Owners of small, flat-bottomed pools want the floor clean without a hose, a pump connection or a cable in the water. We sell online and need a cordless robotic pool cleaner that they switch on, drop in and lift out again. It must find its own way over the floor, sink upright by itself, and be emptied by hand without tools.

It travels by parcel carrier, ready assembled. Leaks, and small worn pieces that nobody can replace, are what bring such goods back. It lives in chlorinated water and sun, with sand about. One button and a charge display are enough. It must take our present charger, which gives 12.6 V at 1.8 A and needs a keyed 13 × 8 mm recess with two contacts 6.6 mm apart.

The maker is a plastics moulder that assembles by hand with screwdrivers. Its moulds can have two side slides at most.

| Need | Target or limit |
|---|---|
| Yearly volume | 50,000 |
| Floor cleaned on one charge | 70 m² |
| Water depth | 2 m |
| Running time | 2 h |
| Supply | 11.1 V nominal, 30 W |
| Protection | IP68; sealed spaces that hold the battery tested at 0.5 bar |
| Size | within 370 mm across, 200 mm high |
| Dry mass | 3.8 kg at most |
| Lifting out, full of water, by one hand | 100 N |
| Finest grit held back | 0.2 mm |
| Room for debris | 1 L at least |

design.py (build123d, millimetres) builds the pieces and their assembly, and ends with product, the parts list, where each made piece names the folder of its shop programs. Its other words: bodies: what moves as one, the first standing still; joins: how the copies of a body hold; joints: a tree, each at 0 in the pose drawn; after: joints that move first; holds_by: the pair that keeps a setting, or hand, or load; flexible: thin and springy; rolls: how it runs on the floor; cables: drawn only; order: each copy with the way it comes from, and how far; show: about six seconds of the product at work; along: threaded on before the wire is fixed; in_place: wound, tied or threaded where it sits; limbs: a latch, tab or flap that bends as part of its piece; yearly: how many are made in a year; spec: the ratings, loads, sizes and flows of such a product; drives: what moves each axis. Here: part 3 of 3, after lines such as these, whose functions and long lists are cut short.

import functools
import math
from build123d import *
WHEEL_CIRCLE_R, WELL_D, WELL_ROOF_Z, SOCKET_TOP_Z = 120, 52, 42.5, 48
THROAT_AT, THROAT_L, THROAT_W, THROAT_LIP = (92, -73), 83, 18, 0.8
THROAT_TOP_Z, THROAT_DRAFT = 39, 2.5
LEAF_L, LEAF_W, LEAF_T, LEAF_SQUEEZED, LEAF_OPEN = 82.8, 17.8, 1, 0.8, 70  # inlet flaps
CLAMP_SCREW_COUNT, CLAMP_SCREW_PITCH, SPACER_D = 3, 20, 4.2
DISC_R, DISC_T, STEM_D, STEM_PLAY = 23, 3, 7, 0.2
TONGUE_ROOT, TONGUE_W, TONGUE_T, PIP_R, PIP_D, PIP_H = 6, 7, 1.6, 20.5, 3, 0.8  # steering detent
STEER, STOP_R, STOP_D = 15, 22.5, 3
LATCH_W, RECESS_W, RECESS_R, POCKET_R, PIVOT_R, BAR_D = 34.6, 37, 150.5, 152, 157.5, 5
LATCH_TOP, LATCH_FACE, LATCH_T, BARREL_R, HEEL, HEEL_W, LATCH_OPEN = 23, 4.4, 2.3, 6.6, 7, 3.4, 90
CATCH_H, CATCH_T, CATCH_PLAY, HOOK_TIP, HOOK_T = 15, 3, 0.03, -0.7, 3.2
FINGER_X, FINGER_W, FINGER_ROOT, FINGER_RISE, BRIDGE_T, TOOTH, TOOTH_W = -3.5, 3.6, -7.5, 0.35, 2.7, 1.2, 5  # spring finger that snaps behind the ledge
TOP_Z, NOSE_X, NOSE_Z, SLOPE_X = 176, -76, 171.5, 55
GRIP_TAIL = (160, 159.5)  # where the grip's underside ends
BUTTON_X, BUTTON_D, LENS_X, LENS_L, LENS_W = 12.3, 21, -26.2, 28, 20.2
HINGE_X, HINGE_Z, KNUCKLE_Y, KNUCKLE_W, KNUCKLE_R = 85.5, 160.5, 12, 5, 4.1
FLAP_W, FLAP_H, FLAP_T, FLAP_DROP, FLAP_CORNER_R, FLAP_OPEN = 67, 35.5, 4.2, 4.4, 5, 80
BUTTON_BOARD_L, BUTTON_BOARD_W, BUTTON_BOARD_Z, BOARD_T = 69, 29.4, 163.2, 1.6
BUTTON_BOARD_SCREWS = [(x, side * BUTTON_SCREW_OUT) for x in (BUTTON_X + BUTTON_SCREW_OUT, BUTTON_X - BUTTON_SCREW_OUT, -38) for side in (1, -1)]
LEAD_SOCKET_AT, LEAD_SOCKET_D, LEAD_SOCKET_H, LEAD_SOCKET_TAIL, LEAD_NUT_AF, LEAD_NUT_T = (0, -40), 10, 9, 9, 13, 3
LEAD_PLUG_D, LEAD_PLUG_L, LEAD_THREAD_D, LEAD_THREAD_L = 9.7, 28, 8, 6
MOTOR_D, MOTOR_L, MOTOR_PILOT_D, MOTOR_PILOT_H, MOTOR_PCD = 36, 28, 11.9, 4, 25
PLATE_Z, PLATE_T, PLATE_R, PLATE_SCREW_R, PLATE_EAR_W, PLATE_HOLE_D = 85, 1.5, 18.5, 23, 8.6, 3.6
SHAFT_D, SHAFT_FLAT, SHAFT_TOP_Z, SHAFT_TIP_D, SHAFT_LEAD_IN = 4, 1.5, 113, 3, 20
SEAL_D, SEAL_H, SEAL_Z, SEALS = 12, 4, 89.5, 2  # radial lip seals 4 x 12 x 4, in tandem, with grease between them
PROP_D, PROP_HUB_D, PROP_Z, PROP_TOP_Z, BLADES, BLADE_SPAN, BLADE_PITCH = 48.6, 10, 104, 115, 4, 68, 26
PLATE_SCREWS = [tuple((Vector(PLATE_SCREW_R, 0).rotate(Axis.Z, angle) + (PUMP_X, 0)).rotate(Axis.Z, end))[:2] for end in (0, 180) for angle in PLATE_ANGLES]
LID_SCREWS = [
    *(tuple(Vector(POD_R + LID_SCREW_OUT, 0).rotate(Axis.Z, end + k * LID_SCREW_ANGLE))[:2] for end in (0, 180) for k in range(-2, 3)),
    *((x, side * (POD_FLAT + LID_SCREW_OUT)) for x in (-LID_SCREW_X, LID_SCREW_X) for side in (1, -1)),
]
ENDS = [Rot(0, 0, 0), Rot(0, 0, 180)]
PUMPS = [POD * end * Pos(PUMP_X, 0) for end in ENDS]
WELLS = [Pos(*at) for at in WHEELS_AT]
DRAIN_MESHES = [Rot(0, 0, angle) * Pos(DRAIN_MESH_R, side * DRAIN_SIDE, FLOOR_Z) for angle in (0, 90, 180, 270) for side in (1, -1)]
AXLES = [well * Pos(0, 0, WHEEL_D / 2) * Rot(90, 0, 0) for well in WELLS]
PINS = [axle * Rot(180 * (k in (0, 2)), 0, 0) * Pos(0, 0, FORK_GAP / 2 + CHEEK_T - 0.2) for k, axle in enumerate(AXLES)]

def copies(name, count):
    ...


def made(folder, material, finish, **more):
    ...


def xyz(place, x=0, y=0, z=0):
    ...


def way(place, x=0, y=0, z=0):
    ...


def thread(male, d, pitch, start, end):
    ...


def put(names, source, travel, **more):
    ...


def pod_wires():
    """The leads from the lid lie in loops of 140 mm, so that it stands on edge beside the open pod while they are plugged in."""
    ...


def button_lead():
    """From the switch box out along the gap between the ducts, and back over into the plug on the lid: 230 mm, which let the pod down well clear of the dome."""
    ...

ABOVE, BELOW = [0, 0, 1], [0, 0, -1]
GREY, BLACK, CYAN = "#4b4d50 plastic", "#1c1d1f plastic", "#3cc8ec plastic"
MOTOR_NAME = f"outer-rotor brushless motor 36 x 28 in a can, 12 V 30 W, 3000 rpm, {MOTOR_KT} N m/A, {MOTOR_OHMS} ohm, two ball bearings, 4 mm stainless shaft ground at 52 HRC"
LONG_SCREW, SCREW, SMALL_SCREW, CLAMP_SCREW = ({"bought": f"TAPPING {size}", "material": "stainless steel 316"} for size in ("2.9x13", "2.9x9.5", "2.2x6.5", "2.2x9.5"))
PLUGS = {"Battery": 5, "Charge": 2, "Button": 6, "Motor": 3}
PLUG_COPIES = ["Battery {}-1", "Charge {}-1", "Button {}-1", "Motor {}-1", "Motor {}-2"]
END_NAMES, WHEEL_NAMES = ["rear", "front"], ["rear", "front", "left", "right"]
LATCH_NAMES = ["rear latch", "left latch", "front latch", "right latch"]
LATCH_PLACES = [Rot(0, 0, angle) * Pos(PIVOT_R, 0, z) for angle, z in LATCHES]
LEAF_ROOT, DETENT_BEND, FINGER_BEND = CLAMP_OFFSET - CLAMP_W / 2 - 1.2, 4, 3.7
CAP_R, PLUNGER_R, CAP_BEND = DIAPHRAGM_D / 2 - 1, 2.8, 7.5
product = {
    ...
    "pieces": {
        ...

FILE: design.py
        "Wheel": made("wheel", "acetal (POM)", "#2c2d30 plastic"),
        "Wheel pin": made("wheel_pin", "stainless steel 316", "stainless steel"),
        "Brush strip": made("brush_strip", "PP", "#333437 plastic"),
        "Inlet flap": made("inlet_flap", "silicone", "black rubber"),
        "Flap clamp": made("flap_clamp", "ASA", BLACK),
        "Drain mesh": made("drain_mesh", "fabric", "#d9dad6 fabric"),  # the filter's woven nylon, drawn as a closed sheet
        "Filter frame": made("filter_frame", "PP", "#3a3d44 plastic"),
        "Filter mesh": made("filter_mesh", "fabric", "#d9dad6 fabric"),  # woven nylon with 180 micron openings, drawn as a closed sheet
        "Rim lip": made("rim_lip", "TPE", "grey rubber", flexible=True),
        "Collar lip": made("collar_lip", "TPE", "grey rubber", flexible=True),
        "Pod": made("pod", "PC-ABS", "#37383b plastic"),
        "Charging pin": made("charging_pin", "phosphor bronze", "gold"),
        "Weight": made("weight", "mild steel S235", "zinc steel"),
        "Battery pad": made("battery_pad", "foam", "black foam"),
        "Cradle": made("cradle", "ABS V0", "#d8d6cf plastic"),
        "Main board": made("main_board", "FR4", "green"),
        "Pod lid": made("pod_lid", "PC-ABS", "#37383b plastic"),
        "Motor plate": made("motor_plate", "galvanised steel DX51D", "zinc steel"),
        "Propeller": made("propeller", "PA6-GF30", "#e4e2da plastic"),
        "Duct": made("duct", "ASA", BLACK),
        "Dome": made("dome", "ASA", GREY),
        "Handle": made("handle", "ASA", BLACK),
        "Top panel": made("top_panel", "ASA", "#3f4043 plastic"),
        "Button": made("button", "silicone", "#5eeef5 rubber"),
        "Button ring": made("button_ring", "PC", BLACK),
        "Lens cover": made("lens_cover", "PC", "#8e9093 plastic"),  # frosted
        "Switch tray": made("switch_tray", "PC", BLACK),
        "Button board": made("button_board", "FR4", "green"),
        "Float": made("float", "foam", "white foam"),  # closed cells
        "Outlet flap": made("outlet_flap", "ASA", CYAN),
        "Bristles": {"bought": "nylon bristle tufts, row of 21, each of 200 filaments 0.1 thick", "material": "PA6", "finish": BLACK, "grams": 1.5, "flexible": True},
        "Battery": {"bought": "lithium-ion pack 3S2P 18650, 11.1 V 5000 mAh, with protection board and thermistor", "finish": "#2a62b8 plastic", "grams": 293},
        "Motor": {"bought": MOTOR_NAME, "material": "steel", "finish": "blackened steel", "grams": 105, "threads": [thread(False, 3, 0.5, (0, side * MOTOR_PCD / 2, 0), (0, side * MOTOR_PCD / 2, -6)) for side in (1, -1)]},
        "Motor rotor": {"bought": MOTOR_NAME, "material": "stainless steel 420", "finish": "stainless steel", "grams": 32, "threads": [thread(False, 2, 0.4, (0, 0, SHAFT_TOP_Z - PLATE_Z), (0, 0, SHAFT_TOP_Z - PLATE_Z - 6))]},
        "Shaft seal": {"bought": "radial shaft lip seal 4 x 12 x 4, FKM, stainless spring", "material": "rubber FKM", "finish": "brown rubber", "grams": 0.7},  # drawn as fitted: free, its ribbed rubber jacket is 0.2 larger and its lip 0.6 smaller
        "Pod O-ring": {"bought": "O-ring 125 x 3, EPDM", "material": "rubber EPDM", "finish": "black rubber", "grams": 3.3},
        "Lead socket": {"bought": "M8 panel socket with a flat, 6 poles, keyed, IP68, 1.5 A", "material": "stainless steel 316", "finish": "stainless steel", "grams": 7,
                        "threads": [thread(True, LEAD_SOCKET_D, 0.75, (0, 0, 0), (0, 0, -LEAD_SOCKET_TAIL)), thread(False, LEAD_THREAD_D, 1, (0, 0, LEAD_SOCKET_H), (0, 0, LEAD_SOCKET_H - LEAD_THREAD_L - 1))]},
        "Lead plug": {"bought": "M8 moulded plug, 6 poles, keyed, IP68, 1.5 A", "material": "PA6", "finish": BLACK, "grams": 5, "threads": [thread(True, LEAD_THREAD_D, 1, (0, 0, 0), (0, 0, -LEAD_THREAD_L))]},
        "Lead nut": {"bought": "panel nut M10 x 0.75", "material": "stainless steel 316", "finish": "stainless steel", "grams": 1.6, "threads": [thread(False, LEAD_SOCKET_D, 0.75, (0, 0, 0), (0, 0, LEAD_NUT_T))]},
        "Sealing washer": {"bought": "sealing washer 10 x 13 x 1.5, EPDM", "material": "rubber EPDM", "finish": "black rubber", "grams": 0.2},
        **{name: {"bought": "epoxy potting resin", "material": "epoxy", "finish": BLACK, "grams": grams} for name, grams in (("Pin potting", 0.3), ("Lead potting", 0.3), ("Seam potting", 1))},
        **{f"{name} socket": {"bought": f"JST XH header B{ways}B-XH-A, 3 A", "material": "PA6", "finish": "white plastic", "grams": 0.4} for name, ways in PLUGS.items()},
        **{f"{name} plug": {"bought": f"JST XH keyed plug XHP-{ways}, 3 A", "material": "PA6", "finish": "white plastic", "grams": 0.4} for name, ways in PLUGS.items()},
        "Fork washer": {"bought": "large washer 3.2 x 12 x 1, A4", "material": "stainless steel 316", "finish": "stainless steel", "grams": 0.8},
        "Motor screw": {"bought": "ISO7045 M3x6"},  # with a locking patch
        "Propeller screw": {"bought": "ISO7045 M2x6", "material": "stainless steel 316"},  # with a locking patch
        **{f"{name} screw": LONG_SCREW for name in ("Lid", "Hanger", "Handle")},
        **{f"{name} screw": SCREW for name in ("Fork", "Brush", "Cradle", "Plate", "Duct", "Panel", "Box")},
        **{f"{name} screw": SMALL_SCREW for name in ("Board", "Button board")},
        "Clamp screw": CLAMP_SCREW,
    },
    "bodies": {
        "frame": ["Base-1"],
        **{f"{end} pump": [f"{name}-{k}" for name in ("Motor rotor", "Propeller", "Propeller screw")] for k, end in enumerate(END_NAMES, 1)},
        **{f"{end} fork": [f"{name}-{k}" for name in ("Fork", "Wheel pin", "Fork washer", "Fork screw")] for k, end in enumerate(END_NAMES, 1)},
        **{f"{name} wheel": [f"Wheel-{k}"] for k, name in enumerate(WHEEL_NAMES, 1)},
        **{f"{end} flap": [f"Outlet flap-{k}"] for k, end in enumerate(END_NAMES, 1)},
        **{name: [f"Latch-{k}"] for k, name in enumerate(LATCH_NAMES, 1)},
    },

    "joins": [
        *([f"Wheel pin-{k}", f"Fork-{k}", "press"] for k in (1, 2, 3, 4)),  # knurled under the head
        *([f"Bristles-{k}", f"Brush strip-{k}", "press"] for k in (1, 2)),  # each tuft is folded over a wire staple that is driven into its hole
        *([name, "Pod-1", "press"] for name in copies("Charging pin", 2)),
        *([name, "Pod lid-1", "press"] for name in copies("Shaft seal", 2 * SEALS)),
        *([name.format("socket"), "Main board-1", "solder"] for name in PLUG_COPIES),
        *([name.format("plug"), name.format("socket"), "press"] for name in PLUG_COPIES),  # held by their contacts and a friction lock
        *([f"Latch-{k}", "Base-1", "snap"] for k in (1, 2, 3, 4)),  # it pulls off its bar, to be replaced
        *([f"Latch-{k}", "Dome-1", "snap"] for k in (1, 2, 3, 4)),  # the hook lies over the ledge, kept there by a detent that a fingertip undoes
        *([f"Outlet flap-{k}", "Handle-1", "snap"] for k in (1, 2)),
        *([f"Float-{k}", "Dome-1", "glue"] for k in (1, 2)),  # self-adhesive
        ["Battery pad-1", "Battery-1", "glue"],  # self-adhesive
        ["Filter frame-1", "Filter mesh-1", "overmould"],
        *([name, "Base-1", "glue"] for name in copies("Drain mesh", len(DRAIN_MESHES))),  # ASA cement, which soaks through the weave
        *([name, "Filter frame-1", "overmould"] for name in ("Rim lip-1", "Collar lip-1")),
        *([f"Weight-{k}", "Pod-1", "glue"] for k in (1, 2)),  # acrylic tape
        *(["Pin potting-1", name, "glue"] for name in ("Pod-1", *copies("Charging pin", 2))),  # it seals the pins and holds their collars
        ["Lead potting-1", "Switch tray-1", "glue"],
        *(["Seam potting-1", name, "glue"] for name in ("Switch tray-1", "Lens cover-1")),  # the water presses the tray onto its step
    ],
    "joints": [
        *({"name": f"{end} pump", "type": "hinge", "on": "frame", "moves": f"{end} pump", "at": xyz(pump, z=PROP_Z), "axis": ABOVE} for end, pump in zip(END_NAMES, PUMPS)),
        *({"name": f"{end} steering", "type": "hinge", "on": "frame", "moves": f"{end} fork", "at": xyz(well, z=WELL_ROOF_Z), "axis": ABOVE, "range": [-STEER, STEER], "holds_by": [f"Fork-{k}", "Base-1"], "after": {f"{end} detent": DETENT_BEND}} for k, (end, well) in enumerate(zip(END_NAMES, WELLS), 1)),
        *({"name": f"{name} wheel", "type": "hinge", "on": f"{name} fork" if name in END_NAMES else "frame", "moves": f"{name} wheel", "at": xyz(axle), "axis": [0, 1, 0]} for name, axle in zip(WHEEL_NAMES, AXLES)),
        *({"name": f"{end} flap", "type": "hinge", "on": "frame", "moves": f"{end} flap", "at": xyz(place, HINGE_X, 0, HINGE_Z), "axis": way(place, y=-1), "range": [0, FLAP_OPEN], "holds_by": "load"} for end, place in zip(END_NAMES, ENDS)),
        *({"name": name, "type": "hinge", "on": "frame", "moves": name, "at": xyz(place), "axis": way(place, y=1), "range": [0, LATCH_OPEN], "holds_by": [f"Latch-{k}", "Dome-1"], "after": {f"{name} finger": FINGER_BEND}} for k, (name, place) in enumerate(zip(LATCH_NAMES, LATCH_PLACES), 1)),
    ],
    "limbs": [
        {"name": "button", "of": "Button-1", "box": [[-CAP_R, -PLUNGER_R, BUTTON_BOARD_Z], [PLUNGER_R, PLUNGER_R, TOP_Z + 2]], "at": [BUTTON_X - CAP_R, 0, TOP_Z], "axis": [0, 1, 0], "range": [0, CAP_BEND]},
        *({"name": f"{end} inlet flap", "of": f"Inlet flap-{k}", "box": [[-THROAT_W, -THROAT_L, -1], [LEAF_ROOT, THROAT_L, 2]],
           "at": xyz(place * Pos(THROAT_AT), LEAF_ROOT, 0, THROAT_TOP_Z + LEAF_T), "axis": way(place, y=1), "range": [0, LEAF_OPEN]} for k, (end, place) in enumerate(zip(END_NAMES, ENDS), 1)),
        *({"name": f"{end} detent", "of": f"Fork-{k}", "box": [[TONGUE_ROOT + 0.1, -TONGUE_W / 2 - 0.5, WELL_ROOF_Z - DISC_T], [DISC_R + 1, TONGUE_W / 2 + 0.5, WELL_ROOF_Z + 1]],
           "at": xyz(well, TONGUE_ROOT + 0.1, 0, WELL_ROOF_Z - TONGUE_T / 2), "axis": [0, 1, 0], "range": [0, DETENT_BEND]} for k, (end, well) in enumerate(zip(END_NAMES, WELLS), 1)),
        *({"name": f"{name} finger", "of": f"Latch-{k}", "box": [[FINGER_X - FINGER_W, FINGER_ROOT + 0.1, CATCH_H - TOOTH - 0.2], [FINGER_X + FINGER_W / 2 + 0.1, LATCH_W, CATCH_H + HOOK_T + 0.1]],
           "at": xyz(place, FINGER_X, FINGER_ROOT + 0.1, CATCH_H + HOOK_T / 2), "axis": way(place, x=1), "range": [0, FINGER_BEND]} for k, (name, place) in enumerate(zip(LATCH_NAMES, LATCH_PLACES), 1)),
    ],
    "drives": [{"joint": f"{end} pump", "by": [f"Motor-{k}", f"Motor rotor-{k}"], "rated": 0.06, "peak": 0.068, "speed": 18000} for k, end in enumerate(END_NAMES, 1)],
    # No wheel is driven: the running pump's jet, about 2.2 N, pushes it along at 16 m/min
    "rolls": {"along": [1, 0, 0], "wheels": [[f"{name} wheel", f"Wheel-{k}"] for k, name in enumerate(WHEEL_NAMES, 1)]},
    # Rails: PACK, 11.1 V and 2.3 A from the battery, through a 5 A fuse, on two red and two black leads to J1; the white one is its thermistor.
    #   CHARGE, 12.6 V and 1.8 A from the two pins, on a red and a black lead to J2, and through the switch Q21 and Q22 to the pack.
    #     U2 closes that switch only while a charger is there and the thermistor reads 0 to 45 C; open, it blocks both ways.
    #   VM, 11.1 V and 2.3 A from PACK through the switch Q1, feeds both bridges; one pump runs at a time, at about 1.8 A.
    #   +3V3, 30 mA from the regulator U1, feeds the controllers U2, U4 and U5, the accelerometer U3 and the button board.
    # Rear motor: bridge Q3 to Q11 (2.3 A peak), commutated by U4, three leads from J3. Front motor: bridge Q12 to Q20 and U5, three leads from J4.
    #   Each bridge returns through a 50 milliohm shunt, and its controller's comparator ends each pulse at 2.3 A. U4 and U5 hold the speed to 3000 rpm. Neither motor has a brake or an encoder.
    #   The lower switches chop; the upper ones only commutate, and a capacitor at each gate keeps them off in between.
    #   U2 is told the current, and opens Q1 on a jam (over 2.2 A for a second) and out of water (under 0.6 A at full speed).
    # Button and three lamps: pins of U2, by the ribbon from J5 to the lid's socket and the six-core lead from there.
    #   On a press U2 opens Q1, which cuts both drives.
    "cables": [*pod_wires(), button_lead()],
    "order": [
        {"group": "filter", "steps": [{"put": ["Filter mesh-1"]}, put("Filter frame-1", ABOVE, 15), put(["Rim lip-1", "Collar lip-1"], BELOW, 15)]},  # each is moulded onto the one before
        *({"group": f"castor {k}", "steps": [{"put": [f"Fork-{k}"]}, put(f"Wheel-{k}", BELOW, 45), put(f"Wheel pin-{k}", way(pin, z=1), 35)]} for k, pin in enumerate(PINS, 1)),
        *({"group": f"brush {k}", "steps": [{"put": [f"Brush strip-{k}"]}, put(f"Bristles-{k}", BELOW, 10)]} for k in (1, 2)),
        {"group": "main board", "steps": [{"put": ["Main board-1"]}, put([name.format("socket") for name in PLUG_COPIES], ABOVE, 10)]},
        *({"group": f"motor {k}", "steps": [{"put": [f"Motor plate-{k}"]}, put([f"Motor-{k}", f"Motor rotor-{k}"], BELOW, 35), put([f"Motor screw-{2 * k - 1}", f"Motor screw-{2 * k}"], ABOVE, 35)]} for k in (1, 2)),
        {"group": "lid", "steps": [
            {"put": ["Pod lid-1"]},
            put(copies("Shaft seal", 4)[2:], BELOW, 20),
            put(copies("Shaft seal", 2), BELOW, 15),
            put("Sealing washer-1", ABOVE, 20),
            put("Lead socket-1", ABOVE, 30),
            put("Lead nut-1", BELOW, 15),
            put(["@motor 1", "@motor 2"], BELOW, 40),
            put(copies("Plate screw", len(PLATE_SCREWS)), BELOW, 45),
        ]},
        {"group": "pod", "steps": [
            {"put": ["Pod-1"]},
            put(copies("Charging pin", 2), ABOVE, 90),
            {"put": ["Pin potting-1"], "in_place": "poured"},
            put([*copies("Weight", 2), "Battery-1"], ABOVE, 90),
            put("Battery pad-1", ABOVE, 50),
            put("Cradle-1", ABOVE, 75),
            put(copies("Cradle screw", 4), ABOVE, 80),
            put("@main board", ABOVE, 40),
            put(copies("Board screw", 4), ABOVE, 40),
            put([name.format("plug") for name in PLUG_COPIES], ABOVE, 35),  # the lid stands on edge beside the pod
            put("Pod O-ring-1", ABOVE, 10),
            put("@lid", ABOVE, 45),
            put(copies("Lid screw", len(LID_SCREWS)), ABOVE, 30),
            put(copies("Propeller", 2), ABOVE, 20),
            put(copies("Propeller screw", 2), ABOVE, 15),
            put(copies("Duct", 2), ABOVE, 25),
            put(copies("Duct screw", 6), ABOVE, 60),
            put("Lead plug-1", ABOVE, 60),  # the dome, its handle on, waits in a stand 150 mm above, and the plug hangs from it by its lead
        ]},
        {"group": "switch box", "steps": [
            {"put": ["Lens cover-1"]},
            put("Button-1", BELOW, 25),
            put("Button ring-1", BELOW, 20),
            put("Button board-1", BELOW, 15),
            put(copies("Button board screw", len(BUTTON_BOARD_SCREWS)), BELOW, 15),
            put("Switch tray-1", BELOW, 15),  # it slides up the lead
            {"put": ["Lead potting-1", "Seam potting-1"], "in_place": "poured"},
        ]},
        {"group": "handle", "steps": [
            {"put": ["Handle-1"]},
            put("Top panel-1", ABOVE, 20),
            put(copies("Panel screw", 6), BELOW, 35),
            put("@switch box", BELOW, 45),
            put(copies("Box screw", 4), BELOW, 40),
            put(copies("Outlet flap", 2), BELOW, 35),
        ]},
        {"group": "top", "steps": [
            {"put": ["Dome-1"]},
            put(copies("Float", 2), ABOVE, 10),
            put("@handle", ABOVE, 45),
            put(copies("Handle screw", 6), BELOW, 115),
            put("@pod", BELOW, 105),
            put(copies("Hanger screw", 4), BELOW, 125),
        ]},
        {"put": ["Base-1"]},
        put(copies("Drain mesh", len(DRAIN_MESHES)), ABOVE, 90),
        put([f"@castor {k}" for k in (1, 2, 3, 4)], BELOW, 45),
        put(copies("Fork washer", 4), ABOVE, 55),
        put(copies("Fork screw", 4), ABOVE, 60),
        put(["@brush 1", "@brush 2"], BELOW, 20),
        put(copies("Brush screw", 4), ABOVE, 85),
        put(copies("Inlet flap", 2), ABOVE, 60),
        put(copies("Flap clamp", 2), ABOVE, 60),
        put(copies("Clamp screw", 2 * CLAMP_SCREW_COUNT), ABOVE, 70),
        put("@filter", ABOVE, 50),
        put("@top", ABOVE, 95),
        *(put(f"Latch-{k}", way(place, x=1), 20) for k, place in enumerate(LATCH_PLACES, 1)),
    ],
    "show": [
        {"move": {"button": CAP_BEND}, "seconds": 0.2},
        {"move": {"button": 0}, "seconds": 0.2},
        {"move": {"front flap": 75, "front pump": 360, "rear inlet flap": 45, "front inlet flap": 45}, "seconds": 0.5},
        {"move": {"roll": 400, "front pump": 3600}, "seconds": 2, "steady": True},
        {"move": {"front flap": 0, "rear flap": 75, "rear pump": 360}, "seconds": 0.6},
        {"move": {"roll": 0, "rear pump": 3600}, "seconds": 2, "steady": True},
        {"move": {"rear flap": 0, "rear inlet flap": 0, "front inlet flap": 0}, "seconds": 0.5},
    ],
    "spec": {
        "size": [330, 330, 178],
        "grams": 3400, "volts": 11.1, "watts": 30, "ip": 68, "run_hours": 2,
        # The pod's leak test, and the robot lifted out full of water
        "loads": [{"in": "Pod-1", "bar": 0.5}, {"on": "Handle-1", "newtons": 100, "way": ABOVE, "at": [GRIP_TAIL[0] - 18, 0, GRIP_TAIL[1]]}],
    },
}
